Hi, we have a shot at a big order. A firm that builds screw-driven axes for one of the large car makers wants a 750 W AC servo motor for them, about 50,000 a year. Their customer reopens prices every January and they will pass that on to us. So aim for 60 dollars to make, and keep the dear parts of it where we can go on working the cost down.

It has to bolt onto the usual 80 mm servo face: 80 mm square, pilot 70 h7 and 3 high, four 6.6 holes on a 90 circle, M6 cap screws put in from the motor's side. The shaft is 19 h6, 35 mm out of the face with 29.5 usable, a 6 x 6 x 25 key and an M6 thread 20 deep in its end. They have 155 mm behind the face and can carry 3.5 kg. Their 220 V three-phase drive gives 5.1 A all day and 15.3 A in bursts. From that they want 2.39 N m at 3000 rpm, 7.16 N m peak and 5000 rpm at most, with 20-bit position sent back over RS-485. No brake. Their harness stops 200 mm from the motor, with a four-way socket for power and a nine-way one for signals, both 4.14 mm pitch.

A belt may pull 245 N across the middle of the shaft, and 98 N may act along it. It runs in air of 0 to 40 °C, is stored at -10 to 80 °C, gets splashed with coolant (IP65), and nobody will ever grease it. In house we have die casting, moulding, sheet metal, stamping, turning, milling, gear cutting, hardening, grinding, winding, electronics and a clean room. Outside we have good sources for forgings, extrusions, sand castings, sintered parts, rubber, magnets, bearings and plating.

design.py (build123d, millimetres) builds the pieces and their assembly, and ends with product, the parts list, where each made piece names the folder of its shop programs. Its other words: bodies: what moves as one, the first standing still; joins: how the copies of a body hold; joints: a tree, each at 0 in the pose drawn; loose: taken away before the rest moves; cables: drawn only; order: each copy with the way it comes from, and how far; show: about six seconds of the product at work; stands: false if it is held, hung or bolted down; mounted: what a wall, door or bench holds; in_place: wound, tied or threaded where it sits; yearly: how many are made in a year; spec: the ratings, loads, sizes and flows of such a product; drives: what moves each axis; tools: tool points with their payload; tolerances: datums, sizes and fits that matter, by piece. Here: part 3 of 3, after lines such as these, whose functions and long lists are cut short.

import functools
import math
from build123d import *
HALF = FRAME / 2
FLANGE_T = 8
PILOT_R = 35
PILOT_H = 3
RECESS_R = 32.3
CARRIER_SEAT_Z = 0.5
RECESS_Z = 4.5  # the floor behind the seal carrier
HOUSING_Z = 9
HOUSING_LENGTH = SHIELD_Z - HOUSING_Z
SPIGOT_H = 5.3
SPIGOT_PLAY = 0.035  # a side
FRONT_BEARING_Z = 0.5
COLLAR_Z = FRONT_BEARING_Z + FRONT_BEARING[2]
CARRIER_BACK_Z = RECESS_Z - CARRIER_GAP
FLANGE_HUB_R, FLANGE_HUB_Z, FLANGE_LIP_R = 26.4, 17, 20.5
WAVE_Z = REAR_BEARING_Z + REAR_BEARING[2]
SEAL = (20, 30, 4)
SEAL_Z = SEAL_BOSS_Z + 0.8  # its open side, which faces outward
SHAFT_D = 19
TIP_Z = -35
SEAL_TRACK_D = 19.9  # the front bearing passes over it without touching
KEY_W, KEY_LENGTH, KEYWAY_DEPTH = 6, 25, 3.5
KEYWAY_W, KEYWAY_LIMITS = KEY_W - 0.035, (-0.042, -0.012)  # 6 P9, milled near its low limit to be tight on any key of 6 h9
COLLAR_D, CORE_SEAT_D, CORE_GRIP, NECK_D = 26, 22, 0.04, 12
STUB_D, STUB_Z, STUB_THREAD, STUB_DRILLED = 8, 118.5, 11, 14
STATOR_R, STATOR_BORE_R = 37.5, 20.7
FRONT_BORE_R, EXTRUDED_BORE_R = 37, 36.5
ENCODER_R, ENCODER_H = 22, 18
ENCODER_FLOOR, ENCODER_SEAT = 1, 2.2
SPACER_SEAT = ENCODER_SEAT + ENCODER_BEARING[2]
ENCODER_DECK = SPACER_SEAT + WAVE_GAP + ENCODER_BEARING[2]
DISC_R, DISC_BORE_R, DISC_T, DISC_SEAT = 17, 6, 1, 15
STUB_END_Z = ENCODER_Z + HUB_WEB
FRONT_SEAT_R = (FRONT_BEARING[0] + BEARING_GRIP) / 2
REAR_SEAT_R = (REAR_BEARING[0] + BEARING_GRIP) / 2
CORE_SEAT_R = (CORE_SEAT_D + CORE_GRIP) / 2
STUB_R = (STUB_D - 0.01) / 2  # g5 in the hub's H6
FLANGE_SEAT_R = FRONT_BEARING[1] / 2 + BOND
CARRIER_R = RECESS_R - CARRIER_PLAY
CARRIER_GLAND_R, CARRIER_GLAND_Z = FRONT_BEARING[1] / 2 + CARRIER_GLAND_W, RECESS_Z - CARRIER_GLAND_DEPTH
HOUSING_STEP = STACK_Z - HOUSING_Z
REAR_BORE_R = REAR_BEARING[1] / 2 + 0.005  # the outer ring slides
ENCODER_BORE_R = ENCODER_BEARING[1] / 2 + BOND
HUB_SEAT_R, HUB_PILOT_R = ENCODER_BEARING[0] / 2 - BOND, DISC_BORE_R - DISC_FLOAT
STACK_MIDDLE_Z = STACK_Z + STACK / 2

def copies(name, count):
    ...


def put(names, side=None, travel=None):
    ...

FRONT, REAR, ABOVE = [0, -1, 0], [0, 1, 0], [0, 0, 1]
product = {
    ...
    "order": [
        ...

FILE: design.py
        put("@encoder", REAR, 20), put("Hub screw, thread lock-1", REAR, 25), put(copies("Mount screw, thread lock", 2), REAR, 35),
        # The encoder lead is threaded through outlet, ferrule, grommet and cover before its board plug is fitted; cables have no steps of their own
        put("Board plug-1", ABOVE, 35), put("Cover gasket-1", REAR, 35), put("Encoder cover-1", REAR, 35), put(copies("Cover screw, thread lock", 4), REAR, 45),
        put("Encoder grommet-1", ABOVE, 15), put("Lead ferrule-2", ABOVE, 15), put("Encoder outlet-1", ABOVE, 15), put(copies("Encoder outlet screw", 2), ABOVE, 20),
        put("Lead sleeve-1", ABOVE, 20), put("Power plug-1", ABOVE, 20), put("@encoder plug", ABOVE, 20), put("Shaft cap-1", FRONT, 35),
    ],
    "show": [{"move": {"cap": 45}, "seconds": 1}, {"move": {"shaft": 90}, "seconds": 0.7}, {"move": {"shaft": 810}, "seconds": 2},
             {"move": {"shaft": 0}, "seconds": 1.6}, {"move": {"cap": 0}, "seconds": 0.8}],
    "stands": False,  # in use it is bolted to its machine by the flange
    "mounted": ["Front flange-1"],
    "spec": {"grams": 3300, "volts": 220, "watts": 750, "ip": 65, "rpm": 5000, "celsius": [-10, 80], "mates": [["Front flange-1", "PCD 90"], ["Shaft-1", "M6"]],
             "loads": [{"on": "Shaft-1", "newtons": 245, "way": [0, 0, -1], "at": [0, TIP_Z / 2, HALF]}, {"on": "Shaft-1", "newtons": 98, "way": REAR, "at": [0, TIP_Z, HALF]},
                       {"joint": "shaft", "newton_metres": 7.16}]},
    "tolerances": {
        "Front flange": {"general": "ISO 2768-mK", "datums": [[0, HALF - 2, 0], [0, PILOT_R, -PILOT_H / 2]],
                         "features": [{"at": [0, PILOT_R, -PILOT_H / 2], "size": "h7", "ra": 1.6}, {"at": [0, 0, FLANGE_T], "d": 2 * FLANGE_SEAT_R, "size": "H7", "position": 0.03},
                                      {"at": [0, FRONT_BORE_R - SPIGOT_PLAY, HOUSING_Z + 1], "size": "js7", "position": 0.04},
                                      {"at": [0, RECESS_R, CARRIER_SEAT_Z], "size": "H8", "position": 0.03},
                                      {"at": [0, -RECESS_R + 3, RECESS_Z], "place": 0.02}, {"at": [0, FLANGE_LIP_R + 1.5, COLLAR_Z], "place": 0.02}]},
        "Seal carrier": {"general": "ISO 2768-mK", "datums": [[0, FLANGE_LIP_R + 1.5, FRONT_BEARING_Z], [0, -CARRIER_R, CARRIER_GLAND_Z]],
                         "features": [{"at": [0, -CARRIER_R, CARRIER_GLAND_Z], "size": "h8"}, {"at": [0, SEAL[1] / 2, SEAL_Z + 2], "size": "H8", "position": 0.03, "ra": 1.6},
                                      {"at": [0, -CARRIER_R + 3, CARRIER_BACK_Z], "place": 0.03}, {"at": [0, CARRIER_GLAND_R - 1.5, CARRIER_GLAND_Z], "place": 0.03}]},
        "Encoder body": {"general": "ISO 2768-mK", "datums": [[0, ENCODER_R - 1, ENCODER_H], [0, ENCODER_BORE_R, SPACER_SEAT]],
                         "features": [{"at": [0, ENCODER_BORE_R, SPACER_SEAT], "size": "js7", "ra": 1.6}, {"at": [0, ENCODER_BORE_R - 0.8, ENCODER_SEAT], "place": 0.02}]},
        "Encoder hub": {"general": "ISO 2768-fH", "datums": [[0, HUB_SEAT_R + 0.7, ENCODER_DECK], [0, HUB_SEAT_R, SPACER_SEAT]],
                        "features": [{"at": [0, HUB_SEAT_R, SPACER_SEAT], "size": "js6", "ra": 0.8}, {"at": [0, STUB_D / 2, SPACER_SEAT], "size": "H6", "position": 0.02},
                                     {"at": [0, DISC_BORE_R + 2, DISC_SEAT], "place": 0.02}]},
        "Housing": {"general": "ISO 2768-mK", "datums": [[0, HALF - 1, 0], [0, STATOR_R, HOUSING_LENGTH / 2]],
                    "features": [{"at": [0, -STATOR_R, HOUSING_LENGTH / 2], "size": "H7"}, {"at": [0, -FRONT_BORE_R, HOUSING_STEP / 2], "size": "H7", "position": 0.03},
                                 {"at": [0, 1 - HALF, HOUSING_LENGTH], "place": 0.05}]},
        "Rear shield": {"general": "ISO 2768-mK", "datums": [[0, HALF - 1, 0], [0, STATOR_R - SPIGOT_PLAY, -1]],
                        "features": [{"at": [0, STATOR_R - SPIGOT_PLAY, -1], "size": "js7"}, {"at": [0, REAR_BORE_R, -SPIGOT_H], "size": "H7", "position": 0.03}]},
        "Shaft": {"general": "ISO 2768-fH", "datums": [[0, COLLAR_D / 2 - 1, COLLAR_Z], [0, FRONT_SEAT_R, COLLAR_Z / 2]],
                  "features": [{"at": [0, -SHAFT_D / 2, TIP_Z / 2], "size": "h6", "position": 0.02, "ra": 0.8}, {"at": [0, FRONT_SEAT_R, COLLAR_Z / 2], "size": "js5", "ra": 0.4},
                               {"at": [0, SEAL_TRACK_D / 2, SEAL_Z + 1], "size": "js7", "position": 0.02, "ra": 0.4},
                               # The keyway's width, P9, stated on its round end
                               {"at": [0, SHAFT_D / 2 - KEYWAY_DEPTH / 2, TIP_Z + KEY_LENGTH - KEYWAY_W / 2], "d": KEYWAY_W,
                                "size": [round(KEY_W + limit - KEYWAY_W, 3) for limit in KEYWAY_LIMITS]},
                               {"at": [0, CORE_SEAT_R, STACK_MIDDLE_Z], "size": "js6", "position": 0.02},
                               {"at": [0, STUB_R, STUB_END_Z - 4], "size": "js5", "position": 0.01, "ra": 0.8},
                               {"at": [0, REAR_SEAT_R, WAVE_Z - 4], "size": "js5", "position": 0.01, "ra": 0.8}]},
    },
}
